**Kick-off memo: wooden walking rabbit robot kit**

A distributor of classroom technology kits wants a battery-driven wooden rabbit that pupils of 9 to 11 build and keep. Its present kits need soldering, which most of its schools can't offer. We plan 1,500 kits a year, sold in small repeat orders.

**What it must do**
- Walk forward on a smooth table or floor, at least 2 m in a minute on new cells.
- Run at 3 V from AA cells (IEC LR6), at most 14.5 mm across and 50.5 mm long, which schools buy themselves.
- Start from wherever it stopped, even on half-used cells (2.4 V in all, 0.5 ohm inside).
- Look like a rabbit from the side, ears included.

**Limits**
- At most 220 mm long, 65 mm wide and 130 mm high in any position of the walk, so that it fits the schools' storage trays.
- Under 200 g with cells.

**What it must survive**
- A hand leaning on its back with 50 N.
- A sideways knock of 5 N on a foot, or of 10 N on an ear tip.
- A leg held fast while the drive pulls at full strength.
- Use indoors, in dry rooms.

**Building and upkeep**
- Pupils have a small screwdriver, small spanners, scissors and white wood glue. No soldering.
- The cells are changed without taking the rabbit apart, and only with a tool.
- An on-off switch that a child can reach from above.
- The electrical safety standard for toys, IEC 62115, applies.

**Cost**
Materials, bought parts and our own work may come to US$7 a kit, without cells. Processes and suppliers are open.

# The design

Places are given from the hip axis: x toward the tail, y up. Widths are from the middle plane.

**1. What the walk demands**

The hardest moment is lifting the rump on half-used cells. I allow 155 g, or 1.5 N, for the whole rabbit. Lifting then takes an estimated 0.05 N m at the hip, still to be tested. The other cases are the 50 N hand, the two knocks and a motor stalled by one leg.

**2. Turning hind legs, sliding front feet**

Four legs moved by cranks and rods would look livelier, but every rod adds pivots to buy, fit and keep free. At US$7 I choose two hind legs fixed in phase on one shaft, turning full circles. Their curved backs lift the rump and push the body forward. The rump then sinks to the floor until the legs come round again.

The front legs are rigid. Their soles are rounded at about 10 mm radius, because the body rocks through 24 degrees on them.

**3. A gear motor that can lift the rump**

One motor with a shaft out of both sides drives both legs and keeps them in phase. Two motors would cost more and drift apart.

- The common 1:48 gearbox gives 0.039 N m at stall on 3 V. That is less than the lift needs.
- The 1:120 in the same case gives 0.098 N m at 1 A.
- On half-used cells, with 3 ohm in the motor and 0.15 A idle current: 0.098 × (2.4/3.5 − 0.15)/(1 − 0.15) = 0.062 N m.

The 1:120 turns at 50 rpm unloaded. I estimate 1.4 s and 90 mm a hop, about 64 mm/s. The shaft runs in the gearbox's own housing, so the wooden frame needs no bearings.

**4. Where the cells go**

The bought box for two AA cells measures 68.5 × 33 × 18.5 mm.

- Flat between the side plates, it needs a 33 mm gap. With 3 mm plates their outer faces lie at 19.5 mm, beyond the shaft's ends at 18.5 mm.
- On edge ahead of the motor, it fits the gap. The length is then 53 to the motor's front, 68.5 for the box, 38 for neck and head and 54 for a leg pointing back: 214 of 220 mm before any clearance. Its switch would also face a side plate.

So it lies on the back, above the gearbox, in a 69 mm recess with its switch up. The side plates sit directly on the 18.8 mm gearbox.

**5. One sheet for the whole rabbit**

All 19 wooden pieces are 3 mm MDF, laser-cut. A moulding tool of, say, US$10,000 would add US$6.70 to each of the first year's kits, nearly the whole budget. The laser needs no tool and suits small repeat orders. It asks for flat pieces, so the joints are cross-laps. Left and right pieces are the same.

Friction slots are 2.9 mm wide, 0.1 under the sheet. Sheet and shaft must be measured for each batch. The head's four layers add up their variation, so its slots are 0.15 mm wide of nominal and glued.

**6. A frame that locks itself**

- Two M3 × 28 screws clamp the side plates to the gearbox.
- A cross strip slides into each end of the recess. The box then stops it from sliding out.
- The neck plate drops over both side plates, and the head drops into the neck plate.

The head has two eared layers outside two plain ones, which set the ears 6 mm apart.

**7. Getting torque from a plastic shaft into MDF**

The shaft is 5.4 mm across with flats 3.7 mm apart. A crank disc flush with its end bears on only 2.7 mm of them, after the shaft's chamfer. If one leg takes the whole stall torque, the edge pressure is 3 × 98/(2 × 1.97² × 2.7) = 14 MPa, too much for MDF. A collar glued behind the disc brings the bearing length to 5.7 mm and the pressure to 7 MPa. It also keeps the leg bolts' nuts from turning.

Two M2.5 bolts, 13.4 mm apart, pass the torque to the leg at 98/13.4 = 7.3 N each.

A spacer disc lies between crank and leg. The shaft screw clamps it on the shaft's end, and it puts the leg 5.0 mm outside the battery box. Without it the gap is 2.0 mm, which a tilt of 2.2 degrees closes at the foot. The nuts turn 1.1 mm clear of the side plates. Washers 1.1 mm thick under the bolt heads keep the tips of the 12 mm bolts inside the nuts.

**8. Leads without solder**

Both leads leave the front of the box, cross the front strip, drop behind the head, loop between the front legs and run back to the motor. They are twisted through its tabs, and a cable tie round the motor takes any pull. About 180 mm of each lies outside the box, enough to lift it out and turn it over. No lead crosses a moving joint. Swapping them reverses the legs.

**9. Bought parts**

- Gear motor; battery box with switch, leads and screwed lid
- Hook-and-loop pads, cable tie
- M3 and M2.5 screws and nuts, tapping screws, flange-head shaft screws

**10. Making**

- Laser-cut all pieces from measured sheet, and try the flatted holes on a shaft from the batch.
- Drill the spacer discs' 1.6 mm pilots in a jig located on the bolt holes.

**11. Building**

1. Bolt a front leg to each side plate.
2. Twist on the leads, try the direction with the cells in the box for a moment, and fit the tie.
3. Lay the motor on the right plate, add the left one, and fit the M3 screws and nuts.
4. Slide in the strips, then push down the neck plate.
5. Glue the head layers together and into the neck plate.
6. Build each crank: collar, discs, leg. Press both on in phase and drive the shaft screws.
7. Load and close the box. Stick the pads on the gearbox and press the box onto them.
8. Lock the nuts of motor and front legs with a drop of glue.

For new cells, the box is rolled sideways off its pads and its lid unscrewed. With the box out, the motor's upper tab is reached through the recess and the lower one from the belly.

**12. Check against the brief**

| Target | Verdict |
|---|---|
| 2 m in a minute | To be tested; the estimate is 3.8 m, and depends on how the front feet slide |
| 3 V from AA cells | Voltage met; the fit isn't shown, as a cell of the full 14.5 mm has no play in the box's cradles. Try boxes with cells of that size, or choose one with wider cradles |
| Start on half-used cells | To be tested; 0.062 against about 0.05 N m is a thin margin |
| Rabbit's outline | Met: head, ears, eye and haunches are in the outlines |
| 220 × 65 × 130 mm | Met: about 198 long with a leg pointing back, 55 over the screws, 114 high |
| Under 200 g | Met by estimate, 155 g |
| 50 N on the back | Recess edges bear 50/(2 × 3 × 69) = 0.12 MPa; box, legs, gears and shaft to be tested |
| 5 N on a foot | Leg bends at 5 × 42/(38 × 3²/6) = 3.7 MPa; that is at the disc's edge, for an inward knock at mid-foot, and about 4.2 MPa at the notch for one on the toe; an outward one and the leg's hold on the shaft to be tested. A front leg bends at 5 × 44/(15.7 × 3²/6) = 9.3 MPa through its screw holes. Thin MDF must bear 23 MPa (EN 622-5) |
| 10 N on an ear | Ear stays under 9 MPa of those 23, with 10 × 43/(39 × 3²/6) = 7.4 MPa at the crown; the neck joint to be tested |
| Leg held fast | 7 MPa on the flats if collar and disc share the load, but up to 14 on the disc if the collar is loose; to be tested, and the loosest collar fit to be let through set from it |
| Indoor, dry use | Met; bare MDF swells if it gets wet |
| Tools, no soldering | Met, with spanners for 5 and 5.5 mm nuts |
| Cell change, with a tool | Met: the box lifts off on its leads and its lid is screwed; until it is back, only friction holds the strips |
| Switch reached from above | Met |
| IEC 62115 | Missed: the switch is the only stop for a stalled motor or a short. Before release the battery box must get a resettable fuse, which the model still lacks. Its rating has to be worked out: on half-used cells the lift draws 0.15 + 0.85 × 0.05/0.098 = 0.58 A and a stall 2.4/3.5 = 0.69 A, while such a fuse trips surely only at about twice the current it holds. It may also add no more than 2.4/0.58 − 3.5 = 0.6 ohm, or the rump stays down. It must then be tested with a leg held fast and in the start on half-used cells, whose thin margin it lowers; the rest of the standard is to be tested too |
| US$7 | Not costed: sheet, bought parts and our work must be priced before release; one motor, one sheet, shared left and right pieces and no tooling serve it |

Two more weak spots stay open until the held-leg test. The push fits depend on measuring each batch, and the collar's 1.8 mm walls allow only a snug fit, so the disc does the gripping.

design.py (build123d, millimetres) builds the pieces and their assembly, and ends with product, the parts list, where each made piece names the folder of its shop programs. Its other words: bodies: what moves as one, the first standing still; joins: how the copies of a body hold; joints: a tree, each at 0 in the pose drawn; holds_by: the pair that keeps a setting, or hand, or load; stops: copies that meet at the end of a range; couples: gears, screws, belts and cables; rocks: how it rocks; cables: drawn only; order: each copy with the way it comes from, and how far; show: about six seconds of the product at work; in_place: wound, tied or threaded where it sits; yearly: how many are made in a year; spec: the ratings, loads, sizes and flows of such a product; drives: what moves each axis; unit: two parts of one bought reducer or screw. Part 1 of 2:

FILE: design.py
"""Walking rabbit kit: laser-cut MDF, one gear motor, two hind legs that turn full circles."""

from math import acos, atan, cos, degrees, pi, radians, tan

from build123d import *


# Places are given in the side view, from the hip axis: X toward the tail, Y up, Z to the rabbit's left.
HIP_HEIGHT = 51.65
PITCH = 3.9  # nose down, standing on all four feet

# Sheet and cross-lap joints
SHEET = 3  # the pieces are cut free, without the bridges that keep them in the kit's sheet
GRIP = 0.1  # friction slots and the crank discs' flatted holes are this much tight; sheet and shaft are measured for each batch
GLUE_PLAY = 0.15  # glued slots are this much wider
LEAD_IN = 0.4  # radius at a slot's mouth
M3_HOLE = 3.4
M2_5_HOLE = 2.8
TAPPING_HOLE = 2.6  # clears the disc screws and the shaft screws

# Gear motor, type TT 1:120: its standard faces
GEARBOX_WIDTH = 18.8
GEARBOX_HEIGHT = 22.3
MOUNT_X = -20.5
MOUNT_PITCH = 17.5
MOUNT_D = 3.1
PIP_D = 4
SHAFT_D = 5.4
SHAFT_FLATS = 3.7
SHAFT_LENGTH, FLATS_LENGTH = 37, 8
SHAFT_PILOT, SHAFT_PILOT_DEPTH = 1.8, 9
STALL_TORQUE = 0.098  # N m at 3 V and 1 A; the 1:48 in the same case gives 0.039, too little to lift the rump

# Gearbox
GEARBOX_REAR, GEARBOX_FRONT, COLLAR_FRONT = 11.2, -26, -37
GEARBOX_WALL = 1.3
GEARBOX_CORNER = 4.5
COLLAR_WIDTH = 17  # round the motor can
HOOK_X, HOOK_LENGTH, HOOK_WIDTH, HOOK_HEIGHT = -33, 5, 5, 2
CLOSING_X, CLOSING_PITCH, CLOSING_SEAT = -23.7, 13, 6.5  # closing screws
OUTPUT_MODULE, FINE_MODULE = 0.5, 0.4
OUTPUT_TEETH, MIDDLE_PINION_TEETH = 36, 9
MIDDLE_TEETH, SLEEVE_PINION_TEETH = 25, 20
SLEEVE_TEETH, SECOND_PINION_TEETH = 30, 15
SECOND_TEETH, CROWN_PINION_TEETH = 32, 8
CROWN_TEETH, MOTOR_PINION_TEETH = 27, 9
PINION_GRIP = 0.04  # interference on the rotor's shaft
SECOND_STEP, SLEEVE_STEP, MIDDLE_FOOT, OUTPUT_FOOT = -6, -4, -1.3, 1.5  # where the gears' layers meet, along their axes
PIN_D, PIN_LENGTH = 1.5, 17.6
RUN = 0.1  # play of the running fits
MIDDLE_X = -OUTPUT_MODULE * (OUTPUT_TEETH + MIDDLE_PINION_TEETH) / 2
CROWN_X = MIDDLE_X - FINE_MODULE * (SECOND_TEETH + CROWN_PINION_TEETH) / 2
GEAR_ROOM = GEARBOX_WIDTH / 2 - GEARBOX_WALL
GEAR_END = GEAR_ROOM - RUN

# Motor, size 130, along its own Z from the can's front face
MOTOR_X = -27
CAN_D, CAN_FLATS, CAN_LENGTH, CAN_WALL = 20, 15, 19.5, 0.5
MOTOR_LENGTH = 25
NOSE_D, NOSE_LENGTH = 6, 1.3
CAP_BOSS_D, CAP_WALL = 8, 1.2
BUSH_D, BUSH_LENGTH = 4.5, 1.8
ROTOR_SHAFT_D, ROTOR_TIP = 2, 4.7
ROTOR_D, ROTOR_MID, STACK_LENGTH = 12.6, -9.5, 9
COMMUTATOR_D, BRUSH_Z = 3.2, -21.5
TAB_ROOT, TAB_EYE, TAB_TIP = (5.6, -5), (8.6, -7), (9.8, -7.8)
STRAP_WIDTH, STRAP_THICKNESS = 10.6, 0.7

# Battery box for two AA cells (IEC LR6), from the bottom of its front wall; it lies lid down
BOX_LENGTH, BOX_WIDTH, BOX_HEIGHT = 68.5, 33, 18.5
BOX_CORNER, BOX_EDGE = 3.5, 0.8
BOX_SEAM = 7.5
BOX_WALL, BOX_END_WALL = 1.4, 1.8
LATCH_WIDTH, LATCH_HEIGHT = 6, 4.4
LID_HOOK_WIDTH, LID_HOOK_REACH, LID_HOOK_HEIGHT = 8, 1.6, 1  # enters the tray's rear wall as the lid slides shut
LIP = 1  # guides the lid along both sides
LEAD_D, LEAD_Y, LEAD_Z = 1.3, 10.3, -7
SWITCH_X, SWITCH_Z = 5.5, 6.8
SWITCH_TRAVEL, KNOB = 3, 3.4
SWITCH_SIZE, TERMINAL = (5, 4.5, 9), 2
LID_SCREW_X, LID_SEAT, LID_BOSS = 5.5, 2.3, 4
CELL_D, CELL_LENGTH, CELL_Z = 14.3, 50.3, 7.65
BAY_FRONT, BAY_REAR = 11.5, BOX_LENGTH - BOX_END_WALL
CRADLES_X = (24, 54)
CONTACT, CONTACT_SIZE, LUG = 0.3, 10, 3
SPRING_WIRE, SPRING_PRESS = 0.5, 0.2  # the cell springs are 10 long when free
SPRING_FITTED = BAY_REAR - BAY_FRONT - 2 * CONTACT - CELL_LENGTH
CELL_Y = BOX_HEIGHT / 2
ROOF = BOX_HEIGHT - BOX_WALL
BOX_INSIDE = BOX_WIDTH / 2 - BOX_WALL

# Leads: out of the box, over the front strip, down behind the head, in a loop between the front legs, back to the motor
# They are about 180 long outside the box: the loops are the slack to lift it out and turn it over.
LUG_X, TERMINAL_Y = BAY_FRONT - LUG, ROOF - SWITCH_SIZE[1] - TERMINAL
RED_Y, BLACK_Y = LEAD_Y - LEAD_D / 2, LEAD_Y + LEAD_D / 2
RED_IN_BOX = [(LUG_X, CELL_Y, -CELL_Z), (BOX_WALL + 1, RED_Y, LEAD_Z), (-1.5, RED_Y, LEAD_Z)]
BLACK_IN_BOX = [(SWITCH_X, TERMINAL_Y, SWITCH_Z), (8.8, BLACK_Y, 0), (7, BLACK_Y, -5),
                (BOX_WALL + 0.5, BLACK_Y, LEAD_Z), (-1.5, BLACK_Y, LEAD_Z)]
LINK = [(SWITCH_X, TERMINAL_Y, SWITCH_Z + SWITCH_TRAVEL), (LUG_X, CELL_Y, CELL_Z)]
TIE_Z, TIE_WIDTH, TIE_THICKNESS = -17, 2.5, 0.9  # a cable tie round the motor and its strap takes any pull off the tabs
TIED_X = (CAN_D + LEAD_D) / 2
UNDER_TIE = [(TIED_X + 0.2, -1.5, -MOTOR_LENGTH), (TIED_X, 0, TIE_Z - 2), (TIED_X, 0, TIE_Z), (TIED_X + 0.1, -0.3, TIE_Z + 2.5),
             (11.2, -4.2, TIE_Z + 5.8), (10, -7.7, TIE_Z + 1.5), (*TAB_EYE, BRUSH_Z)]
RED_LOOP = [(-73, 26.3, -7.5), (-83, 21, -5), (-91, 3, 1), (-101, -14, 3), (-106, -19, 4), (-112, -23.5, 4), (-115, -26.5, 0.5),
            (-111, -25.5, -3), (-102.5, -22, -4.5), (-90.5, -19, -5), (-74, -4, -6), (-61, 9, -5.5)]
BLACK_LOOP = [(-71.5, 26.8, -6), (-78, 25, -4.5), (-83.5, 19, -2.5), (-90, 1, -2), (-98.5, -15, -1.5), (-99.5, -29.5, -1.5),
              (-93, -37, -4.5), (-87, -33.5, -7), (-86, -22, -7.5), (-77, -13.5, -7), (-61, -11, -5.5)]

# Side plate
PLATE_IN = GEARBOX_WIDTH / 2
PLATE_OUT = PLATE_IN + SHEET
RECESS_FRONT, RECESS_FLOOR, BACK_Y = -65.5, 16.5, 30.5
BOX_PLAY = 0.5  # boxes come up to this much longer or shorter
RECESS_REAR = RECESS_FRONT + BOX_LENGTH + BOX_PLAY
SHOULDER = (-70.5, BACK_Y)
CHEST = [(-80, 26.5), (-92, 21), (-103, 15.5), (-111, 11), (-116, 5.5), (-117.5, -0.5), (-115.5, -6), (-109, -11)]
BELLY = [(-99, -14.7), (-76, -20.5), (-52, -22.4), (-29, -20.5), (-10, -16.3), (6, -12)]
HAUNCH = [(20, -5.5)]  # behind the hind leg
RUMP = [(28, 6), (28.8, 15), (26, 23), (17, 29.2), (RECESS_REAR, BACK_Y)]
WINDOW_LENGTH, WINDOW_HEIGHT = 10, 17.5
PIP_HOLE = 5.5
SHAFT_HOLE = 12  # clears the crank collar

# Hook-and-loop pads, between the flat top of the gearbox and the box's lid
PAD_X, PAD_LENGTH, PAD_WIDTH = -12.5, 25, 16
HOOK_PAD = 2.5  # with its foam
LOOP_PAD = RECESS_FLOOR - GEARBOX_HEIGHT / 2 - HOOK_PAD  # its pile gives until the box stands in the recess

# Cross strips
STRIP_LENGTH, STRIP_WIDTH, STRIP_CORNER = 31, 13.5, 2
STRIP_Y = 20  # underside
STRIP_LAP = STRIP_WIDTH / 2

# Neck plate
NECK_X = -109  # front face
NECK_WIDTH, NECK_BOTTOM, NECK_TOP, NECK_CORNER = 35, -10, 18, 2.5
NECK_LAP_Y, HEAD_LAP_Y = 1.5, 8  # where its slots meet those of the side plates and of the head

# Head
HEAD_LAYERS = 4
BROW = (-129, 26.5)
FACE = [(-138, 20), (-143.3, 11), (-144.3, 2), (-141, -7.3), (-131, -11.2), (-120, -10.3), (-112, -7.8)]
NAPE = [(-103.5, -2), (-98.5, 5), (-95.5, 11)]  # between the side plates
EAR = [(-89.5, 26), (-86.5, 41), (-85.8, 55), (-87, 64), (-94, 68.5), (-104, 66.2), (-116.5, 56.7), (-125.6, 42)]
CROWN = [(-95, 18), (-101, 26), (-115, 30)]  # between the ears
EYE, EYE_D = (-130.5, 9), 7

# Front leg, from the middle between its screws
FRONT_LEG_AT = (-91, -1)
FRONT_SCREW_PITCH = 14
FRONT_LEG = [(0, 10.8), (-7.5, 8), (-10.7, 1), (-9, -7), (-7.4, -15), (-9, -23), (-12.5, -31), (-11.5, -39),
             (-2, -44.4), (6, -40.5), (8.6, -31), (11.3, -19), (11.6, -8), (10.6, 1), (7.5, 7.5)]
SOLE_CENTRE = (-2.3, -34.4)  # of the round sole, on which the body rocks

# Hind leg and its discs
HOCK = (12.2, -33.8)  # the notch between thigh and foot
THIGH = [(2.5, -28.3), (-6.5, -19), (-11.2, -7.5), (-11.3, 3.5), (-7, 10), (1.5, 12), (11.5, 8.3), (21.2, 0), (29.2, -12), (32, -29)]
FOOT = [(30.7, -40.5), (26, -46), (18, -50.5), (8, -52), (-2, -50.7), (-6, -47), (-4.5, -41), (3, -36.5)]
DISC_D = 20
HUB_CIRCLE, HUB_HOLE = 13.4, 7
HUB_ANGLE = 60  # of the two bolts, from the tail upward
HUB_BOLTS = [(0, HUB_CIRCLE / 2), (0, -HUB_CIRCLE / 2)]  # clamp both discs and the leg
HUB_SCREWS = [(HUB_CIRCLE / 2, 0), (-HUB_CIRCLE / 2, 0)]  # hold the discs together while the leg is off
CRANK_COLLAR, CRANK_COLLAR_CORNER = (9, 8.2), 2  # fills the room between the disc screws' heads and between the nuts
CRANK_COLLAR_GRIP = 0.02  # its narrow walls bear only a snug fit; the crank disc grips the shaft
DISC_PILOT = 1.6  # drilled, for the disc screws
DISC_IN = SHAFT_LENGTH / 2 - SHEET  # the crank disc is flush with the shaft's end, on which the spacer disc seats
HIND_OUT = DISC_IN + 3 * SHEET
# The washers under the bolts' heads keep the tips within the nuts, which turn 1.1 clear of the side plate.
PLAIN_WASHER, SPRING_WASHER = (5, 0.5), (4.8, 0.6)  # across and thick
WASHER_BORE = 2.6
SHAFT_FLANGE = (6, 0.6)  # of the shaft screw's head, across and thick

# One hop, as (turn of the hind legs, rock of the body): the toes push off, the rump sinks to the floor,
# the legs come over the top, and their backs lift it again.
HOP = [(0, 0), (20, -2.1), (45, -7.1), (70, -13.8), (100, -22.7), (235, -22.7), (250, -20.4), (273, -14.1), (290, -6),
       (300, -2.6), (315, 0.3), (335, 1.5), (360, 0)]
HOPS, HOP_SECONDS = 3, 1.4  # on new cells


# ---------------------------------------------------------------- cut pieces

def cut_slot(outside, end, width):
    """Cuts a slot from outside the sketch to its end, and rounds the corners of its mouth."""
    run = Vector(outside) - Vector(end)
    with Locations(Plane(end, x_dir=run, z_dir=(0, 0, 1))):
        Rectangle(run.length, width, align=(Align.MIN, Align.CENTER), mode=Mode.SUBTRACT)
    fillet(vertices().sort_by_distance(outside)[:2], LEAD_IN)


def flatted(d, flats):
    with BuildSketch(mode=Mode.PRIVATE) as section:
        Circle(d / 2)
        Rectangle(d, flats, mode=Mode.INTERSECT)
    return section.sketch


def make_side_plate():
    with BuildPart() as plate:
        with BuildSketch():
            with BuildLine():
                Spline(SHOULDER, *CHEST, *BELLY, *HAUNCH, *RUMP)
                Polyline(RUMP[-1], (RECESS_REAR, RECESS_FLOOR), (RECESS_FRONT, RECESS_FLOOR), (RECESS_FRONT, BACK_Y), SHOULDER)
            make_face()
            strip_y, neck_x = STRIP_Y + SHEET / 2, NECK_X + SHEET / 2
            cut_slot((RECESS_FRONT + 1, strip_y), (RECESS_FRONT - STRIP_LAP, strip_y), SHEET - GRIP)
            cut_slot((RECESS_REAR - 1, strip_y), (RECESS_REAR + STRIP_LAP, strip_y), SHEET - GRIP)
            cut_slot((neck_x, NECK_TOP), (neck_x, NECK_LAP_Y), SHEET - GRIP)
            with Locations((HOOK_X, 0)):  # clears the hook of the motor's strap
                RectangleRounded(WINDOW_LENGTH, WINDOW_HEIGHT, 0.5, mode=Mode.SUBTRACT)
        extrude(amount=SHEET)
        Hole(SHAFT_HOLE / 2)
        with Locations((MIDDLE_X, 0)):
            Hole(PIP_HOLE / 2)
        with Locations((MOUNT_X, 0)), GridLocations(0, MOUNT_PITCH, 1, 2):
            Hole(M3_HOLE / 2)
        with Locations(FRONT_LEG_AT), GridLocations(FRONT_SCREW_PITCH, 0, 2, 1):
            Hole(M2_5_HOLE / 2)
    return plate.part


def make_cross_strip():
    """The edge on X faces the battery box, which keeps the strip from leaving its slots."""
    with BuildPart() as strip:
        with BuildSketch() as outline:
            Rectangle(STRIP_LENGTH, STRIP_WIDTH, align=(Align.CENTER, Align.MIN))
            fillet(outline.vertices().group_by(Axis.Y)[-1], STRIP_CORNER)
            for side in (1, -1):
                x = side * (PLATE_IN + SHEET / 2)
                cut_slot((x, STRIP_WIDTH + 1), (x, STRIP_LAP), SHEET - GRIP)
        extrude(amount=SHEET)
    return strip.part


def make_neck_plate():
    with BuildPart() as plate:
        with BuildSketch():
            with Locations((0, NECK_BOTTOM)):
                RectangleRounded(NECK_WIDTH, NECK_TOP - NECK_BOTTOM, NECK_CORNER, align=(Align.CENTER, Align.MIN))
            for side in (1, -1):
                x = side * (PLATE_IN + SHEET / 2)
                cut_slot((x, NECK_BOTTOM - 1), (x, NECK_LAP_Y), SHEET - GRIP)
            cut_slot((0, NECK_TOP + 1), (0, HEAD_LAP_Y), HEAD_LAYERS * SHEET + GLUE_PLAY)
        extrude(amount=SHEET)
    return plate.part


def head_layer(*back):
    """The face, and over it an ear or the crown: one curve from the brow round to the brow."""
    with BuildPart() as head:
        with BuildSketch():
            with BuildLine():
                Spline(BROW, *FACE, *NAPE, *back, BROW)
            make_face()
            neck_x = NECK_X + SHEET / 2
            cut_slot((neck_x, NECK_BOTTOM), (neck_x, HEAD_LAP_Y), SHEET + GLUE_PLAY)
        extrude(amount=SHEET, dir=(0, 0, 1))
        with Locations(EYE):
            Hole(EYE_D / 2, SHEET)
    return head.part


def make_ear_plate():
    return head_layer(*EAR)


def make_head_plate():
    return head_layer(*CROWN)


def make_front_leg():
    with BuildPart() as leg:
        with BuildSketch():
            with BuildLine():
                Spline(*FRONT_LEG, periodic=True)
            make_face()
        extrude(amount=SHEET, dir=(0, 0, 1))
        with GridLocations(FRONT_SCREW_PITCH, 0, 2, 1):
            Hole(M2_5_HOLE / 2)
    return leg.part


def make_hind_leg():
    with BuildPart() as leg:
        with BuildSketch():
            with BuildLine():
                Spline(HOCK, *THIGH, *FOOT, HOCK)
            make_face()
        extrude(amount=SHEET, dir=(0, 0, 1))
        Hole(HUB_HOLE / 2)  # the shaft screw's head lies in it
        with PolarLocations(HUB_CIRCLE / 2, 4, HUB_ANGLE):  # two bolts, and room for the tips of the disc screws
            Hole(M2_5_HOLE / 2)
    return leg.part


def cut_shaft_seat(grip):
    """Cuts the hole that is pushed on the TT motor's shaft, 5.4 with two flats"""
    extrude(flatted(SHAFT_D - grip, SHAFT_FLATS - grip), SHEET, mode=Mode.SUBTRACT)


def make_crank_collar():
    """The crank's inner layer, which keeps both nuts from turning. With the crank disc it bears on 5.7 of the flats:
    7 MPa at their edges if one leg alone stalls the motor, under 2 in walking"""
    with BuildPart() as collar:
        with BuildSketch():
            RectangleRounded(*CRANK_COLLAR, CRANK_COLLAR_CORNER)
        extrude(amount=SHEET)
        cut_shaft_seat(CRANK_COLLAR_GRIP)
    return collar.part


def make_crank_disc():
    """Takes the torque from the shaft's flats, and passes it to the leg through the two bolts."""
    with BuildPart() as disc:
        with BuildSketch():
            Circle(DISC_D / 2)
        extrude(amount=SHEET)
        cut_shaft_seat(GRIP)
        with Locations(*HUB_BOLTS):
            Hole(M2_5_HOLE / 2)
        with Locations(*HUB_SCREWS):
            Hole(TAPPING_HOLE / 2)
    return disc.part


def make_spacer_disc():
    """Holds the leg clear of the box. The shaft screw clamps it on the shaft's end, which locates the leg both ways."""
    with BuildPart() as disc:
        with BuildSketch():
            Circle(DISC_D / 2)
        extrude(amount=SHEET)
        Hole(TAPPING_HOLE / 2)
        with Locations(*HUB_BOLTS):
            Hole(M2_5_HOLE / 2)
        with Locations(*HUB_SCREWS):
            Hole(DISC_PILOT / 2)
    return disc.part


# ---------------------------------------------------------------- gear motor, bought as one unit

def gear(module, teeth, first_tooth=0):
    """Involute spur teeth at 20 degrees, with the wide backlash of toy gears."""
    pitch = module * teeth / 2
    base, root, tip = pitch * cos(radians(20)), pitch - 1.25 * module, pitch + 0.9 * module

    def involute(r):
        return tan(acos(min(base / r, 1))) - acos(min(base / r, 1))

    def flank(r, tooth, side):
        half = 0.42 * pi / teeth + involute(pitch) - involute(r)
        return Vector(r, 0).rotate(Axis.Z, first_tooth + tooth * 360 / teeth + side * degrees(half))

    with BuildSketch(mode=Mode.PRIVATE) as section:
        Polygon(*[flank(r, tooth, side) for tooth in range(teeth) for side in (-1, 1) for r in (root, pitch, tip)[::-side]], align=None)
    return section.sketch


def rod(d, z0, z1, mode=Mode.ADD):
    """Adds or cuts a round from z0 to z1."""
    with Locations((0, 0, (z0 + z1) / 2)):
        Cylinder(d / 2, abs(z1 - z0), mode=mode)


def block(xs, ys, zs, mode=Mode.ADD):
    """Adds or cuts a block between two values of X, of Y and of Z."""
    with Locations(tuple(sum(pair) / 2 for pair in (xs, ys, zs))):
        Box(*(abs(b - a) for a, b in (xs, ys, zs)), mode=mode)


def both(half):
    return -half, half


def gearbox_half(side):
    with BuildPart() as half:
        with BuildSketch() as outline:
            with Locations((GEARBOX_REAR, 0)):
                Rectangle(GEARBOX_REAR - GEARBOX_FRONT, GEARBOX_HEIGHT, align=(Align.MAX, Align.CENTER))
            fillet(outline.vertices().group_by(Axis.X)[-1], GEARBOX_CORNER)
        extrude(amount=PLATE_IN, both=True)
        extrude(Plane.YZ.offset(COLLAR_FRONT) * flatted(GEARBOX_HEIGHT, COLLAR_WIDTH), GEARBOX_FRONT - COLLAR_FRONT)
        with Locations((HOOK_X, 0)):
            Box(HOOK_LENGTH, HOOK_WIDTH, COLLAR_WIDTH + 2 * HOOK_HEIGHT)
        block((GEARBOX_REAR, GEARBOX_REAR + 5), both(2.5), both(1.3))  # mounting tab, unused here
        with Locations((GEARBOX_REAR + 2.5, 0)):
            Hole(1.4)
        with BuildSketch():  # room for the gears
            offset(outline.sketch, -GEARBOX_WALL)
            with Locations((MOUNT_X, 0)), GridLocations(0, MOUNT_PITCH, 1, 2):
                Circle(2.3, mode=Mode.SUBTRACT)
            with Locations((GEARBOX_FRONT, 0)):
                Rectangle(2 * (MOUNT_X - GEARBOX_FRONT), GEARBOX_HEIGHT, mode=Mode.SUBTRACT)
            with Locations((CROWN_X, 0)):
                Circle(FINE_MODULE * CROWN_TEETH / 2 + 0.9)
        extrude(amount=GEAR_ROOM, both=True, mode=Mode.SUBTRACT)
        extrude(Plane.YZ.offset(COLLAR_FRONT) * flatted(CAN_D + RUN, CAN_FLATS + RUN), MOTOR_X - COLLAR_FRONT, mode=Mode.SUBTRACT)
        with Locations(Plane.YZ):
            rod(NOSE_D + RUN, MOTOR_X, CROWN_X, Mode.SUBTRACT)
        Hole((SHAFT_D + RUN) / 2)
        with Locations((MOUNT_X, 0)), GridLocations(0, MOUNT_PITCH, 1, 2):
            Hole(MOUNT_D / 2)
        with Locations((MIDDLE_X, 0), (CROWN_X, 0)):
            Cylinder(PIN_D / 2, PIN_LENGTH, mode=Mode.SUBTRACT)
        with Locations((MIDDLE_X, 0)):  # locating pip
            rod(PIP_D, PLATE_IN, PLATE_IN + 2)
        with Locations((CLOSING_X, 0)), GridLocations(0, CLOSING_PITCH, 1, 2):
            rod(3.6, CLOSING_SEAT, PLATE_IN, Mode.SUBTRACT)
            rod(1.9, 0, CLOSING_SEAT, Mode.SUBTRACT)
            rod(1.7, -CLOSING_SEAT, 0, Mode.SUBTRACT)
        split(bisect_by=Plane.XY, keep=Keep.TOP if side > 0 else Keep.BOTTOM)
    return half.part


def make_gearbox_left():
    return gearbox_half(1)


def make_gearbox_right():
    return gearbox_half(-1)


def make_gear_pin():
    with BuildPart() as pin:
        Cylinder(PIN_D / 2, PIN_LENGTH)
    return pin.part


def make_output_shaft():
    with BuildPart() as shaft:
        Cylinder(SHAFT_D / 2, SHAFT_LENGTH)
        with GridLocations(0, SHAFT_FLATS + 2, 1, 2), Locations((0, 0, SHAFT_LENGTH / 2), (0, 0, -SHAFT_LENGTH / 2)):
            Box(SHAFT_D, 2, 2 * FLATS_LENGTH, mode=Mode.SUBTRACT)
        ends = shaft.edges().group_by(Axis.Z)
        chamfer(ends[0] + ends[-1], 0.3)
        rod(7, OUTPUT_FOOT, GEAR_END)  # its shoulders run against the housing and the sleeve gear
        extrude(Plane.XY.offset(2) * gear(OUTPUT_MODULE, OUTPUT_TEETH), 3.5)
        for side in (1, -1):
            rod(SHAFT_PILOT, side * SHAFT_LENGTH / 2, side * (SHAFT_LENGTH / 2 - SHAFT_PILOT_DEPTH), Mode.SUBTRACT)
    return shaft.part


def make_middle_gear():
    with BuildPart() as wheel:
        rod(3, MIDDLE_FOOT, GEAR_END)
        extrude(Plane.XY.offset(MIDDLE_FOOT) * gear(OUTPUT_MODULE, MIDDLE_TEETH, 180), OUTPUT_FOOT - MIDDLE_FOOT)
        extrude(Plane.XY.offset(OUTPUT_FOOT) * gear(OUTPUT_MODULE, MIDDLE_PINION_TEETH, 180), 4.5)
        rod(12, 6, 6.8)  # flange over the output gear
        Hole((PIN_D + RUN) / 2)
    return wheel.part


def make_sleeve_gear():
    """Turns freely on the output shaft."""
    with BuildPart() as wheel:
        rod(7, -GEAR_END, OUTPUT_FOOT)
        extrude(Plane.XY.offset(SLEEVE_STEP) * gear(OUTPUT_MODULE, SLEEVE_TEETH), SECOND_STEP + RUN - SLEEVE_STEP)
        extrude(Plane.XY.offset(SLEEVE_STEP) * gear(OUTPUT_MODULE, SLEEVE_PINION_TEETH), OUTPUT_FOOT - SLEEVE_STEP)
        Hole((SHAFT_D + RUN) / 2)
    return wheel.part


def make_second_gear():
    """Shares its pin with the middle gear."""
    with BuildPart() as wheel:
        rod(3, -GEAR_END, MIDDLE_FOOT - RUN)
        extrude(Plane.XY.offset(SECOND_STEP) * gear(FINE_MODULE, SECOND_TEETH), -GEAR_END - SECOND_STEP)
        extrude(Plane.XY.offset(SECOND_STEP) * gear(OUTPUT_MODULE, SECOND_PINION_TEETH, 180), SLEEVE_STEP - SECOND_STEP)
        Hole((PIN_D + RUN) / 2)
    return wheel.part


def make_crown_gear():
    pitch, mesh = FINE_MODULE * CROWN_TEETH / 2, -FINE_MODULE * MOTOR_PINION_TEETH / 2
    root, tip = mesh - 1.25 * FINE_MODULE, mesh + 0.8 * FINE_MODULE
    with BuildPart() as wheel:
        rod(2.4, root, GEAR_END)
        rod(2 * pitch + 1, root - 1.5, root)
        extrude(Plane.XY.offset(-GEAR_END) * gear(FINE_MODULE, CROWN_PINION_TEETH, 180 / CROWN_PINION_TEETH), root - 1.5 + GEAR_END)
        with BuildSketch(Plane.YZ.offset(-pitch - 0.4), mode=Mode.PRIVATE) as section:
            with Locations((0, root)):
                Trapezoid(2 * FINE_MODULE, tip - root, 68, align=(Align.CENTER, Align.MIN))
        tooth = extrude(section.sketch, 1.1, mode=Mode.PRIVATE)
        with PolarLocations(0, CROWN_TEETH):
            add(tooth)
        Hole((PIN_D + RUN) / 2)
    return wheel.part


def make_motor_pinion():
    with BuildPart() as pinion:
        extrude(Plane.XY.offset(ROTOR_TIP) * gear(FINE_MODULE, MOTOR_PINION_TEETH, 90), -2.8)
        Hole((ROTOR_SHAFT_D - PINION_GRIP) / 2)
    return pinion.part


def make_motor_can():
    with BuildPart() as can:
        extrude(flatted(CAN_D, CAN_FLATS), -CAN_LENGTH)
        rod(NOSE_D, 0, NOSE_LENGTH)
        extrude(Plane.XY.offset(-CAN_WALL) * flatted(CAN_D - 2 * CAN_WALL, CAN_FLATS - 2 * CAN_WALL), -CAN_LENGTH, mode=Mode.SUBTRACT)
        Hole(BUSH_D / 2)
    return can.part


def make_motor_magnet():
    with BuildPart() as magnet:
        with BuildSketch(Plane.XY.offset(ROTOR_MID)):
            Circle(CAN_D / 2 - CAN_WALL)
            Circle(ROTOR_D / 2 + 0.4, mode=Mode.SUBTRACT)
            with Locations((3.5, 0)):
                Rectangle(CAN_D, 12, align=(Align.MIN, Align.CENTER), mode=Mode.INTERSECT)
        extrude(amount=STACK_LENGTH / 2 + 1.5, both=True)
    return magnet.part


def make_motor_bush():
    with BuildPart() as bush:
        rod(BUSH_D, 0, BUSH_LENGTH)
        Hole((ROTOR_SHAFT_D + RUN / 2) / 2)
    return bush.part


def make_rotor():
    """Shaft and three-pole stack, with a thrust sleeve behind the front bush."""
    with BuildPart() as rotor:
        with BuildSketch(Plane.XY.offset(ROTOR_MID)):
            Circle(ROTOR_D / 2)
            Circle(ROTOR_D / 2 - 0.8, mode=Mode.SUBTRACT)
            with PolarLocations(ROTOR_D / 2, 3, 60):
                Rectangle(3, 1.6, mode=Mode.SUBTRACT)
            with PolarLocations(0, 3):
                Rectangle(ROTOR_D / 2 - 0.4, 1.6, align=(Align.MIN, Align.CENTER))
            Circle(1.8)
        extrude(amount=STACK_LENGTH / 2, both=True)
        rod(ROTOR_SHAFT_D, -MOTOR_LENGTH - NOSE_LENGTH, ROTOR_TIP)
        rod(COMMUTATOR_D, ROTOR_MID, NOSE_LENGTH - BUSH_LENGTH - RUN)
    return rotor.part


def make_rotor_coil():
    with BuildPart() as coil:
        with BuildSketch(Plane.YZ.offset(2)):
            with Locations((0, ROTOR_MID)):
                RectangleRounded(5, STACK_LENGTH + 3.4, 1.6)
                Rectangle(1.6, STACK_LENGTH, mode=Mode.SUBTRACT)
        extrude(amount=2.8)
    return coil.part


def make_commutator():
    with BuildPart() as commutator:
        rod(COMMUTATOR_D, -MOTOR_LENGTH - NOSE_LENGTH + BUSH_LENGTH + RUN, 2 - CAN_LENGTH)
        with Locations((0, 0, BRUSH_Z)), PolarLocations(COMMUTATOR_D / 2, 3, 30):  # gaps between the segments
            Box(0.6, 0.2, 4, mode=Mode.SUBTRACT)
        Hole(ROTOR_SHAFT_D / 2, 2 * MOTOR_LENGTH)
    return commutator.part


def make_motor_brush():
    """A leaf on the commutator, whose other end is the terminal tab outside the cap."""
    leaf, width = 0.2, 2.2
    rub = (COMMUTATOR_D + leaf) / 2
    with BuildPart() as brush:
        with BuildSketch():
            with BuildLine():
                FilletPolyline((rub, 2), (rub, -3), TAB_ROOT, TAB_TIP, radius=1)
            trace(line_width=leaf)
        extrude(amount=width / 2, both=True, dir=(0, 0, 1))
        with Locations(Plane(TAB_EYE, z_dir=(Vector(TAB_TIP) - Vector(TAB_ROOT)).rotate(Axis.Z, 90))):
            Cylinder(0.5, 1, mode=Mode.SUBTRACT)
    return brush.part


BRUSHES = [Pos(0, 0, BRUSH_Z) * Rot(0, turn, 0) for turn in (0, 180)]


def make_motor_end_cap():
    brush = make_motor_brush()
    with BuildPart() as cap:
        extrude(Plane.XY.offset(-CAN_LENGTH) * flatted(CAN_D, CAN_FLATS), CAN_LENGTH - MOTOR_LENGTH)
        fillet(cap.edges().group_by(Axis.Z)[0], 1)
        rod(CAP_BOSS_D, -MOTOR_LENGTH - NOSE_LENGTH, -MOTOR_LENGTH)
        extrude(Plane.XY.offset(-CAN_LENGTH) * flatted(CAN_D - 2 * CAP_WALL, CAN_FLATS - 2 * CAP_WALL),
                CAN_LENGTH - MOTOR_LENGTH + CAP_WALL, mode=Mode.SUBTRACT)
        rod(BUSH_D, -MOTOR_LENGTH - NOSE_LENGTH, -CAN_LENGTH, Mode.SUBTRACT)
        with Locations(*BRUSHES):
            add(brush, mode=Mode.SUBTRACT)
    return cap.part


def make_motor_strap():
    """Pulls the motor into the gearbox; it lies on the can's flats, and steps up to the hooks on which its two eyes hang."""
    hook, step = HOOK_X - MOTOR_X, COLLAR_FRONT - MOTOR_X
    high, low = (COLLAR_WIDTH + STRAP_THICKNESS) / 2, (CAN_FLATS + STRAP_THICKNESS) / 2
    arm = [(high, hook + HOOK_LENGTH / 2 + 1.8), (high, step - 0.5), (low, step - 3.5), (low, -MOTOR_LENGTH - STRAP_THICKNESS / 2)]
    with BuildPart() as strap:
        with BuildSketch(Plane.YZ):
            with BuildLine():
                FilletPolyline(*arm, *[(-y, z) for y, z in reversed(arm)], radius=1.2)
            trace(line_width=STRAP_THICKNESS)
        extrude(amount=STRAP_WIDTH / 2, both=True, dir=(1, 0, 0))
        Hole(CAP_BOSS_D / 2 + RUN)
        with Locations((0, 0, hook + HOOK_LENGTH / 2)):
            Box(HOOK_WIDTH + 0.6, CAN_D, HOOK_LENGTH + 0.6, align=(Align.CENTER, Align.CENTER, Align.MAX), mode=Mode.SUBTRACT)
    return strap.part


# ---------------------------------------------------------------- battery box, bought as one unit

def box_shell(y0, y1):
    """What tray and lid have alike, between two heights: walls, and the cradles of the cells."""
    with BuildPart(mode=Mode.PRIVATE) as shell:
        with BuildSketch(Plane.YZ), Locations((CELL_Y, 0)):
            RectangleRounded(BOX_HEIGHT, BOX_WIDTH, BOX_CORNER)
        extrude(amount=BOX_LENGTH)
        ends = shell.edges().group_by(Axis.X)
        fillet(ends[0] + ends[-1], BOX_EDGE)
        with BuildSketch(Plane.YZ.offset(BOX_WALL)), Locations((CELL_Y, 0)):
            RectangleRounded(BOX_HEIGHT - 2 * BOX_WALL, BOX_WIDTH - 2 * BOX_WALL, BOX_CORNER - BOX_WALL)
        extrude(amount=BAY_REAR - BOX_WALL, mode=Mode.SUBTRACT)
        with BuildSketch(*[Plane.YZ.offset(x) for x in CRADLES_X]), Locations((CELL_Y, 0)):
            RectangleRounded(BOX_HEIGHT - 1, BOX_WIDTH - 1, BOX_CORNER)
            Rectangle(8, BOX_WIDTH, mode=Mode.SUBTRACT)
            with GridLocations(0, 2 * CELL_Z, 1, 2):
                Circle(CELL_D / 2 + RUN, mode=Mode.SUBTRACT)
        extrude(amount=1)
        with Locations((0, y0, 0)):
            Box(BOX_LENGTH, y1 - y0, BOX_WIDTH, align=(Align.MIN, Align.MIN, Align.CENTER), mode=Mode.INTERSECT)
    return shell.part


def make_box_tray():
    with BuildPart() as tray:
        add(box_shell(0, BOX_HEIGHT))
        block((0, BAY_REAR), (0, BOX_SEAM), both(BOX_WIDTH), Mode.SUBTRACT)  # the rear wall keeps its full height
        block((BAY_REAR, BOX_LENGTH), (BOX_WALL, BOX_WALL + LID_HOOK_HEIGHT + RUN), both(LID_HOOK_WIDTH / 2 + RUN), Mode.SUBTRACT)
        for side in (1, -1):
            block((BAY_FRONT, BAY_REAR), (BOX_SEAM - LIP, BOX_SEAM), (side * BOX_INSIDE, side * (BOX_INSIDE + BOX_WALL / 2 - RUN)))
        block((BAY_FRONT - 1, BAY_FRONT), (4, ROOF), both(BOX_INSIDE - RUN))  # wall of the switch room
        block((BAY_FRONT + 8, BAY_REAR - 8), (BOX_SEAM, ROOF), both(0.35))  # rib between the cells
        block((0, BOX_WALL), (BOX_SEAM, BOX_SEAM + LATCH_HEIGHT + 0.2), both(LATCH_WIDTH / 2 + 0.2), Mode.SUBTRACT)
        with Locations(Plane.XZ):
            with Locations((LID_SCREW_X, 0)):  # post for the lid's screw
                rod(4.4, -ROOF, -LID_BOSS)
                rod(1.7, -LID_BOSS - 7, -LID_BOSS, Mode.SUBTRACT)
        with Locations((SWITCH_X, BOX_HEIGHT, SWITCH_Z)):  # the slider's dish and slot
            Box(KNOB + 1.6, 1.2, KNOB + SWITCH_TRAVEL + 3, mode=Mode.SUBTRACT)
            Box(KNOB + 2 * RUN, 2 * BOX_WALL, KNOB + SWITCH_TRAVEL, mode=Mode.SUBTRACT)
        with BuildSketch(Plane.YZ), Locations((LEAD_Y, LEAD_Z)):  # way out for both leads
            SlotCenterToCenter(LEAD_D, LEAD_D + 0.3)
        extrude(amount=BOX_WALL, mode=Mode.SUBTRACT)
        with Locations((BAY_FRONT, CELL_Y, 0)), Locations((0, 0, CELL_Z), (0, 0, -CELL_Z)):  # for the contacts' lugs
            Box(2.2, CONTACT + RUN, 2 + RUN, mode=Mode.SUBTRACT)
    return tray.part


def make_box_lid():
    """Hooked in at the rear and screwed at the front. Without the screw it slides forward off its hook and lifts off."""
    with BuildPart() as lid:
        add(box_shell(0, BOX_SEAM))
        block((BAY_REAR, BOX_LENGTH), (0, BOX_SEAM), both(BOX_WIDTH), Mode.SUBTRACT)
        block((BOX_WALL, BAY_REAR), (BOX_SEAM - LIP - RUN, BOX_SEAM), both(BOX_INSIDE + BOX_WALL / 2), Mode.SUBTRACT)  # rebate for the lips
        block((BAY_REAR - 3, BAY_REAR + LID_HOOK_REACH), (BOX_WALL, BOX_WALL + LID_HOOK_HEIGHT), both(LID_HOOK_WIDTH / 2))
        block((0, BOX_WALL), (BOX_SEAM, BOX_SEAM + LATCH_HEIGHT), both(LATCH_WIDTH / 2))  # tongue, with a nail nick
        block((0, 0.7), (BOX_SEAM + 1.5, BOX_SEAM + 3), both(1.5), Mode.SUBTRACT)
        with Locations(Plane.XZ), Locations((LID_SCREW_X, 0)):
            rod(7, -LID_BOSS, -BOX_WALL)
            rod(4.6, -LID_SEAT, 0, Mode.SUBTRACT)
            rod(2.4, -LID_BOSS, 0, Mode.SUBTRACT)
    return lid.part


def make_box_inner_cover():
    """Closes the switch room."""
    with BuildPart() as cover:
        block((BOX_WALL, BAY_FRONT - 1), (BOX_SEAM, BOX_SEAM + 1), both(BOX_INSIDE))
        with Locations(Plane.XZ), Locations((LID_SCREW_X, 0)):
            Hole(2.2)
    return cover.part


def make_switch_body():
    """Hangs under the tray's roof, which is its Y = 0."""
    x, y, z = SWITCH_SIZE
    with BuildPart() as body:
        block(both(x / 2), (-y, 0), both(z / 2))
        block(both(KNOB / 2 + 0.5), (-1.6, 0), both((KNOB + SWITCH_TRAVEL) / 2 + 0.7), Mode.SUBTRACT)
        with Locations((0, -y, 0), (0, -y, SWITCH_TRAVEL)):  # terminals, which the slider bridges when it is pushed outward
            Box(1, TERMINAL, 0.4, align=(Align.CENTER, Align.MAX, Align.CENTER))
    return body.part


def make_switch_slider():
    with BuildPart() as slider:
        block(both(KNOB / 2 + 0.45), (-1.6, -RUN / 2), both(KNOB / 2 + 0.5))
        block(both(KNOB / 2), (-RUN / 2, BOX_WALL + 0.8), both(KNOB / 2))
    return slider.part


def make_cell_contact():
    """Nickel-plated plate, with a solder lug through the wall behind it."""
    with BuildPart() as contact:
        with BuildSketch(Plane.YZ):
            RectangleRounded(CONTACT_SIZE, CONTACT_SIZE, 1)
        extrude(amount=CONTACT)
        block((-LUG, 0), both(CONTACT / 2), both(1))
    return contact.part


def make_bridge_contact():
    """Joins the two cells in series."""
    with BuildPart() as contact:
        with BuildSketch(Plane.YZ):
            RectangleRounded(CONTACT_SIZE, CONTACT_SIZE + 2 * CELL_Z, 1)
        extrude(amount=-CONTACT)
    return contact.part


def make_cell_spring():
    """Conical, at its fitted length and pressing on the cell."""
    turns, wide, narrow, height = 4, 3.8, 1.8, SPRING_FITTED - SPRING_WIRE + SPRING_PRESS
    cone = degrees(atan((narrow - wide) / height))
    with BuildPart() as spring:
        with BuildLine():
            coil = Helix(height / turns, height, wide, (0, 0, SPRING_WIRE / 2), cone_angle=cone)
        with BuildSketch(Plane(coil @ 0, z_dir=coil % 0)):
            Circle(SPRING_WIRE / 2)
        sweep(is_frenet=True)
    return spring.part


def make_cell():
    """CELL AA, minus at z = 0."""
    with BuildPart() as cell:
        rod(CELL_D, 0, CELL_LENGTH - 1.2)
        chamfer(cell.edges().filter_by(GeomType.CIRCLE), 0.4)
        rod(5.1, CELL_LENGTH - 1.2, CELL_LENGTH)
    return cell.part


# ---------------------------------------------------------------- pads, tie, screws and nuts

def fastener_pad(thickness):
    with BuildPart() as pad:
        block(both(PAD_LENGTH / 2), (0, thickness), both(PAD_WIDTH / 2))
    return pad.part


def make_hook_pad():
    return fastener_pad(HOOK_PAD)


def make_loop_pad():
    return fastener_pad(LOOP_PAD)


def make_cable_tie():
    """Drawn tight over the strap, round the motor can and a lead on each side of it."""
    corner, over, crest = STRAP_WIDTH / 2, CAN_FLATS / 2 + STRAP_THICKNESS, TIED_X + LEAD_D / 2
    with BuildPart() as tie:
        with BuildSketch(mode=Mode.PRIVATE) as bundle:
            with BuildLine():
                for side in (1, -1):
                    ThreePointArc((side * corner, over), (side * crest, 0), (side * corner, -over))
                    Line((corner, side * over), (-corner, side * over))
            make_face()
        with BuildSketch():
            offset(bundle.sketch, TIE_THICKNESS)
        extrude(amount=TIE_WIDTH / 2, both=True)
        with PolarLocations(crest + 1, 1, 155):  # its head
            Box(3.2, 4, 4)
        extrude(bundle.sketch, TIE_WIDTH, both=True, mode=Mode.SUBTRACT)
    return tie.part


def pan_screw(d, length, head_d, head_height, point=0):
    """Cross-recessed pan head; a tapping screw has a point."""
    tip = [(0.1 * d, -length), (d / 2, point - length)] if point else [(0.38 * d, -length), (d / 2, 0.12 * d - length)]
    rim, top = (head_d / 2, 0.45 * head_height), (0.28 * head_d, head_height)
    with BuildPart() as screw:
        with BuildSketch(Plane.XZ):
            with BuildLine():
                Polyline(top, (0, head_height), (0, -length), *tip, (d / 2, 0), (head_d / 2, 0), rim)
                TangentArc(rim, top, tangent=(0, 1))
            make_face()
        revolve(axis=Axis.Z)
        with BuildSketch(Plane.XZ, Plane.YZ), Locations((0, head_height)):
            Trapezoid(0.55 * head_d, 0.6 * head_height, 55, rotation=180, align=(Align.CENTER, Align.MIN))
        extrude(amount=0.12 * d, both=True, mode=Mode.SUBTRACT)
    return screw.part


def hex_nut(d, flats, height):
    with BuildPart() as nut:
        with BuildSketch(Plane.XZ):
            Polygon((d / 2, 0), (flats / 2, 0), (0.6 * flats, 0.17 * height), (0.6 * flats, 0.83 * height), (flats / 2, height), (d / 2, height), align=None)
        revolve(axis=Axis.Z)
        with BuildSketch():
            RegularPolygon(flats / 2, 6, major_radius=False)
        extrude(amount=height, mode=Mode.INTERSECT)
    return nut.part


def make_motor_screw():
    return pan_screw(3, 28, 5.6, 2.4)


def make_motor_nut():
    return hex_nut(3, 5.5, 2.4)


def make_front_leg_screw():
    return pan_screw(2.5, 10, 5, 2.1)


def make_hind_leg_screw():
    return pan_screw(2.5, 12, 4.5, 1.7)


def captive_washer(d, thickness):
    with BuildPart() as washer:
        rod(d, 0, thickness)
        Hole(WASHER_BORE / 2)
    return washer.part


def make_plain_washer():
    return captive_washer(*PLAIN_WASHER)


def make_spring_washer():
    """A split ring, pressed flat."""
    with BuildPart() as washer:
        add(captive_washer(*SPRING_WASHER))
        block((0, SPRING_WASHER[0]), both(0.15), (0, SPRING_WASHER[1]), Mode.SUBTRACT)
    return washer.part


def make_leg_nut():
    return hex_nut(2.5, 5, 2)


def make_disc_screw():
    return pan_screw(2.2, 8, 4.2, 1.8, point=1.8)


def make_lid_screw():
    return pan_screw(2.2, 6.5, 4.2, 1.8, point=1.8)


def make_shaft_screw():
    """Its flange spreads the clamp over the spacer disc"""
    with BuildPart() as screw:
        add(pan_screw(2.3, 10, 4.4, 1.9, point=1.8))
        rod(SHAFT_FLANGE[0], 0, SHAFT_FLANGE[1])
    return screw.part


def make_gearbox_screw():
    return pan_screw(1.7, 12, 3.2, 1.3, point=1.2)


# ---------------------------------------------------------------- places

BODY = Pos(0, 0, HIP_HEIGHT) * Rot(PITCH, 0, 0) * Plane.YZ.location
MOTOR = BODY * Plane.YZ.offset(MOTOR_X).location
BOX = BODY * Pos(RECESS_FRONT + BOX_PLAY / 2, RECESS_FLOOR)
HUB = BODY * Rot(0, 0, HUB_ANGLE - 90)
SIDES = (1, -1)  # left, right


def layer(side, inner):
    """Where a sheet lies whose inner face is so far from the middle."""
    return Pos(0, 0, inner if side > 0 else -inner - SHEET)


def facing(side, x, y, z):
    """A screw or nut so far from the middle, whose Z points out of that side."""
    return Pos(x, y, side * z) * Rot(0 if side > 0 else 180, 0, 0)


def facing_in(side, x, y, z):
    return facing(side, x, y, z) * Rot(180, 0, 0)


def point(frame, *at):
    return list((frame * Pos(*at)).position)


def way(frame, *along):
    return list(Vector(point(frame, *along)) - frame.position)

MOUNTS = [(MOUNT_X, side * MOUNT_PITCH / 2) for side in SIDES]
FRONT_BOLTS = [(FRONT_LEG_AT[0] + side * FRONT_SCREW_PITCH / 2, FRONT_LEG_AT[1]) for side in SIDES]
FORWARD, REARWARD = Rot(0, -90, 0), Rot(0, 90, 0)

if __name__ == "__main__":
    side_plate, cross_strip, neck_plate = make_side_plate(), make_cross_strip(), make_neck_plate()
    ear_plate, head_plate, front_leg = make_ear_plate(), make_head_plate(), make_front_leg()
    crank_collar, crank_disc, spacer_disc, hind_leg = make_crank_collar(), make_crank_disc(), make_spacer_disc(), make_hind_leg()
    gear_pin, magnet, bush, coil, brush = make_gear_pin(), make_motor_magnet(), make_motor_bush(), make_rotor_coil(), make_motor_brush()
    cell, contact, spring = make_cell(), make_cell_contact(), make_cell_spring()
    motor_screw, motor_nut, leg_nut = make_motor_screw(), make_motor_nut(), make_leg_nut()
    front_screw, hind_screw, disc_screw = make_front_leg_screw(), make_hind_leg_screw(), make_disc_screw()
    shaft_screw, gearbox_screw = make_shaft_screw(), make_gearbox_screw()
    plain_washer, spring_washer = make_plain_washer(), make_spring_washer()

    assembly = Compound(children=[
        *[BODY * layer(s, PLATE_IN) * side_plate for s in SIDES],  # Side plate
        BODY * Plane((RECESS_FRONT, STRIP_Y, 0), (0, 0, -1), (0, 1, 0)).location * cross_strip,  # Cross strip-1
        BODY * Plane((RECESS_REAR, STRIP_Y, 0), (0, 0, 1), (0, 1, 0)).location * cross_strip,  # Cross strip-2
        BODY * Pos(NECK_X, 0) * REARWARD * neck_plate,  # Neck plate-1
        *[BODY * layer(s, SHEET) * ear_plate for s in SIDES],  # Ear plate
        *[BODY * layer(s, 0) * head_plate for s in SIDES],  # Head plate
        *[BODY * Pos(FRONT_LEG_AT) * layer(s, PLATE_OUT) * front_leg for s in SIDES],  # Front leg
        *[HUB * layer(s, DISC_IN - SHEET) * crank_collar for s in SIDES],  # Crank collar
        *[HUB * layer(s, DISC_IN) * crank_disc for s in SIDES],  # Crank disc
        *[HUB * layer(s, DISC_IN + SHEET) * spacer_disc for s in SIDES],  # Spacer disc
        *[BODY * layer(s, DISC_IN + 2 * SHEET) * hind_leg for s in SIDES],  # Hind leg
        *[BODY * facing(-1, *at, PLATE_OUT) * motor_screw for at in MOUNTS],  # Motor screw
        *[BODY * facing(1, *at, PLATE_OUT) * motor_nut for at in MOUNTS],  # Motor nut
        *[BODY * facing(s, *at, PLATE_OUT + SHEET) * front_screw for s in SIDES for at in FRONT_BOLTS],  # Front leg screw
        *[BODY * facing_in(s, *at, PLATE_IN) * leg_nut for s in SIDES for at in FRONT_BOLTS],  # Front leg nut
        *[HUB * facing(s, *at, HIND_OUT) * plain_washer for s in SIDES for at in HUB_BOLTS],  # Plain washer
        *[HUB * facing(s, *at, HIND_OUT + PLAIN_WASHER[1]) * spring_washer for s in SIDES for at in HUB_BOLTS],  # Spring washer
        *[HUB * facing(s, *at, HIND_OUT + PLAIN_WASHER[1] + SPRING_WASHER[1]) * hind_screw for s in SIDES for at in HUB_BOLTS],  # Hind leg screw
        *[HUB * facing_in(s, *at, DISC_IN) * leg_nut for s in SIDES for at in HUB_BOLTS],  # Hind leg nut
        *[HUB * facing_in(s, *at, DISC_IN) * disc_screw for s in SIDES for at in HUB_SCREWS],  # Disc screw
        *[HUB * facing(s, 0, 0, SHAFT_LENGTH / 2 + SHEET) * shaft_screw for s in SIDES],  # Shaft screw
        BODY * make_gearbox_left(),  # Gearbox left-1
        BODY * make_gearbox_right(),  # Gearbox right-1
        *[BODY * Pos(CLOSING_X, s * CLOSING_PITCH / 2, CLOSING_SEAT) * gearbox_screw for s in SIDES],  # Gearbox screw
        *[BODY * Pos(x, 0) * gear_pin for x in (MIDDLE_X, CROWN_X)],  # Gear pin
        HUB * make_output_shaft(),  # Output shaft-1
        BODY * Pos(MIDDLE_X, 0) * make_middle_gear(),  # Middle gear-1
        BODY * make_sleeve_gear(),  # Sleeve gear-1
        BODY * Pos(MIDDLE_X, 0) * make_second_gear(),  # Second gear-1
        BODY * Pos(CROWN_X, 0) * make_crown_gear(),  # Crown gear-1
        MOTOR * make_motor_pinion(),  # Motor pinion-1
        MOTOR * make_motor_can(),  # Motor can-1
        *[MOTOR * Rot(0, 0, turn) * magnet for turn in (0, 180)],  # Motor magnet
        *[MOTOR * Pos(0, 0, z) * bush for z in (NOSE_LENGTH - BUSH_LENGTH, -MOTOR_LENGTH - NOSE_LENGTH)],  # Motor bush
        MOTOR * make_rotor(),  # Rotor-1
        *[MOTOR * Rot(0, 0, turn) * coil for turn in (0, 120, 240)],  # Rotor coil
        MOTOR * make_commutator(),  # Commutator-1
        *[MOTOR * place * brush for place in BRUSHES],  # Motor brush
        MOTOR * make_motor_end_cap(),  # Motor end cap-1
        MOTOR * make_motor_strap(),  # Motor strap-1
        MOTOR * Pos(0, 0, TIE_Z) * make_cable_tie(),  # Cable tie-1
        BODY * Pos(PAD_X, GEARBOX_HEIGHT / 2) * make_hook_pad(),  # Hook pad-1
        BODY * Pos(PAD_X, GEARBOX_HEIGHT / 2 + HOOK_PAD) * make_loop_pad(),  # Loop pad-1
        BOX * make_box_tray(),  # Box tray-1
        BOX * make_box_lid(),  # Box lid-1
        BOX * make_box_inner_cover(),  # Box inner cover-1
        BOX * Pos(LID_SCREW_X, LID_SEAT) * Rot(90, 0, 0) * make_lid_screw(),  # Lid screw-1
        BOX * Pos(SWITCH_X, ROOF, SWITCH_Z) * make_switch_body(),  # Switch body-1
        BOX * Pos(SWITCH_X, ROOF, SWITCH_Z - SWITCH_TRAVEL / 2) * make_switch_slider(),  # Switch slider-1
        *[BOX * Pos(BAY_FRONT, CELL_Y, s * CELL_Z) * contact for s in SIDES],  # Cell contact
        BOX * Pos(BAY_REAR, CELL_Y) * make_bridge_contact(),  # Bridge contact-1
        BOX * Pos(BAY_FRONT + CONTACT, CELL_Y, CELL_Z) * REARWARD * spring,  # Cell spring-1
        BOX * Pos(BAY_REAR - CONTACT, CELL_Y, -CELL_Z) * FORWARD * spring,  # Cell spring-2
        BOX * Pos(BAY_FRONT + CONTACT + SPRING_FITTED, CELL_Y, CELL_Z) * REARWARD * cell,  # Cell-1
        BOX * Pos(BAY_REAR - CONTACT - SPRING_FITTED, CELL_Y, -CELL_Z) * FORWARD * cell,  # Cell-2
    ])


# ---------------------------------------------------------------- product

GEAR_MOTOR = "TT gear motor with 1:120 gearbox, double shaft 37 long, 3-6 V 1 A"
BATTERY_BOX = "battery box for 2 AA cells, 3 V 1 A, with sliding lid, slide switch and leads"
PADS = "self-adhesive hook-and-loop pads 16 x 25 on 1 mm foam, a mated pair"
SEMS = "pan head sems screw M2.5 x 12 with captive spring washer and small plain washer"
YELLOW, WHITE, BLACK = "#e8d410 plastic", "white plastic", "black plastic"


def cut(folder):
    return {"folder": folder, "material": "MDF", "finish": "MDF"}


def part_of(unit, material, finish, grams, **more):
    return {"bought": unit, "material": material, "finish": finish, "grams": grams, **more}


def copies(name, *numbers):
    return [f"{name}-{n}" for n in numbers]


def lead(finish, in_box, in_body=(), on_motor=()):
    """A 26 AWG lead through places in the box, in the body and on the motor."""
    at = [Vector(point(frame, *place)) for frame, places in ((BOX, in_box), (BODY, in_body), (MOTOR, on_motor)) for place in places]
    runs = [(b - a).normalized() for a, b in zip(at, at[1:])]
    ways = [(before + after).normalized() for before, after in zip(runs[:1] + runs, runs + runs[-1:])]
    return {"d": LEAD_D, "finish": finish, "through": [["body", list(p), list(w)] for p, w in zip(at, ways)]}


def put(names, frame, along, travel):
    return {"put": names, "from": way(frame, *along), "travel": travel}


def side_steps(n, side):
    """A side plate with its front leg."""
    pair = (2 * n - 1, 2 * n)
    return [{"put": [f"Side plate-{n}"]},
            put([f"Front leg-{n}"], BODY, (0, 0, side), 10),
            put(copies("Front leg screw", *pair), BODY, (0, 0, side), 15),
            put(copies("Front leg nut", *pair), BODY, (0, 0, -side), 10)]


def hind_steps(n, side):
    """Both discs with their hind leg. The motor's shaft lines the collar up with the crank disc while its glue sets."""
    pair = (2 * n - 1, 2 * n)
    return [{"put": [f"Spacer disc-{n}"]},
            put([f"Crank disc-{n}"], BODY, (0, 0, -side), 10),
            put([f"Crank collar-{n}"], BODY, (0, 0, -side), 10),
            put(copies("Disc screw", *pair), BODY, (0, 0, -side), 10),
            put([f"Hind leg-{n}"], BODY, (0, 0, side), 10),
            *[put([f"{name}-{k}" for name in SEMS_PARTS], BODY, (0, 0, side), 15) for k in pair],
            put(copies("Hind leg nut", *pair), BODY, (0, 0, -side), 10)]


SEMS_PARTS = ["Hind leg screw", "Spring washer", "Plain washer"]
ROTOR = ["Rotor-1", *copies("Rotor coil", 1, 2, 3), "Commutator-1", "Motor pinion-1"]
MOTOR_UNIT = ["Gearbox left-1", "Gearbox right-1", *copies("Gearbox screw", 1, 2), *copies("Gear pin", 1, 2), "Output shaft-1",
              "Middle gear-1", "Sleeve gear-1", "Second gear-1", "Crown gear-1", "Motor can-1", *copies("Motor magnet", 1, 2),
              *copies("Motor bush", 1, 2), *copies("Motor brush", 1, 2), "Motor end cap-1", "Motor strap-1", *ROTOR]
TRAY_UNIT = ["Box tray-1", "Box inner cover-1", "Switch body-1", "Switch slider-1", *copies("Cell contact", 1, 2),
             "Bridge contact-1", *copies("Cell spring", 1, 2)]
CRANKS = [*copies("Crank collar", 1, 2), *copies("Crank disc", 1, 2)]
HEAD = ["Ear plate-2", "Head plate-2", "Head plate-1", "Ear plate-1"]  # from right to left
LEFT, RIGHT, UP, DOWN = (0, 0, 1), (0, 0, -1), (0, 1, 0), (0, -1, 0)

product = {
    "name": "Walking rabbit kit",
    "yearly": 1500,
    "pieces": {
        "Side plate": cut("side_plate"),
        "Cross strip": cut("cross_strip"),
        "Neck plate": cut("neck_plate"),
        "Ear plate": cut("ear_plate"),
        "Head plate": cut("head_plate"),
        "Front leg": cut("front_leg"),
        "Crank collar": cut("crank_collar"),
        "Crank disc": cut("crank_disc"),
        "Spacer disc": cut("spacer_disc"),
        "Hind leg": cut("hind_leg"),
        "Motor screw": {"bought": "ISO7045 M3x28"},
        "Motor nut": {"bought": "ISO4032 M3"},
        "Front leg screw": {"bought": "ISO7045 M2.5x10"},
        "Front leg nut": {"bought": "ISO4032 M2.5"},
        "Hind leg screw": part_of(SEMS, "steel", "zinc steel", 0.55, threads=[{"male": True, "d": 2.5, "pitch": 0.45, "from": [0, 0, 0], "to": [0, 0, -12]}]),
        "Spring washer": part_of(SEMS, "spring steel", "zinc steel", 0.06),
        "Plain washer": part_of(SEMS, "steel", "zinc steel", 0.06),
        "Hind leg nut": {"bought": "ISO4032 M2.5"},
        "Disc screw": {"bought": "TAPPING 2.2x8"},
        "Shaft screw": {"bought": "flange-head tapping screw 2.3 x 10", "material": "steel", "finish": "blackened steel", "grams": 0.5,
                        "threads": [{"male": True, "d": 2.3, "pitch": -1, "from": [0, 0, 0], "to": [0, 0, -10]}]},
        "Hook pad": part_of(PADS, "PA6", BLACK, 0.25),
        "Loop pad": part_of(PADS, "PA6", BLACK, 0.25),
        "Cable tie": {"bought": "cable tie 2.5 x 100, cut short", "material": "PA6", "finish": WHITE, "grams": 0.25},
        "Gearbox left": part_of(GEAR_MOTOR, "ABS", YELLOW, 3.6),
        "Gearbox right": part_of(GEAR_MOTOR, "ABS", YELLOW, 3.6),
        "Gearbox screw": part_of(GEAR_MOTOR, "steel", "zinc steel", 0.25),
        "Gear pin": part_of(GEAR_MOTOR, "steel", "steel", 0.25),
        "Output shaft": part_of(GEAR_MOTOR, "acetal (POM)", WHITE, 2.2),
        "Middle gear": part_of(GEAR_MOTOR, "acetal (POM)", WHITE, 0.7),
        "Sleeve gear": part_of(GEAR_MOTOR, "acetal (POM)", WHITE, 0.8),
        "Second gear": part_of(GEAR_MOTOR, "acetal (POM)", WHITE, 0.5),
        "Crown gear": part_of(GEAR_MOTOR, "acetal (POM)", WHITE, 0.3),
        "Motor pinion": part_of(GEAR_MOTOR, "acetal (POM)", WHITE, 0.05),
        "Motor can": part_of(GEAR_MOTOR, "steel", "zinc steel", 5.4),
        "Motor magnet": part_of(GEAR_MOTOR, "ferrite", "dark grey paint", 2.2),
        "Motor bush": part_of(GEAR_MOTOR, "sintered bronze", "bronze", 0.15),
        "Rotor": part_of(GEAR_MOTOR, "steel", "steel", 4.3),
        "Rotor coil": part_of(GEAR_MOTOR, "copper", "copper", 0.8),
        "Commutator": part_of(GEAR_MOTOR, "copper", "copper", 0.2),
        "Motor brush": part_of(GEAR_MOTOR, "phosphor bronze", "copper", 0.05),
        "Motor end cap": part_of(GEAR_MOTOR, "PA6", BLACK, 0.7),
        "Motor strap": part_of(GEAR_MOTOR, "PVC", "clear", 0.5),
        "Box tray": part_of(BATTERY_BOX, "ABS", BLACK, 7.4),
        "Box lid": part_of(BATTERY_BOX, "ABS", BLACK, 4.8),
        "Box inner cover": part_of(BATTERY_BOX, "ABS", BLACK, 0.3),
        "Lid screw": {"bought": "TAPPING 2.2x6.5"},
        "Switch body": part_of(BATTERY_BOX, "steel", "zinc steel", 0.5),
        "Switch slider": part_of(BATTERY_BOX, "acetal (POM)", BLACK, 0.1),
        "Cell contact": part_of(BATTERY_BOX, "steel", "nickel", 0.25),
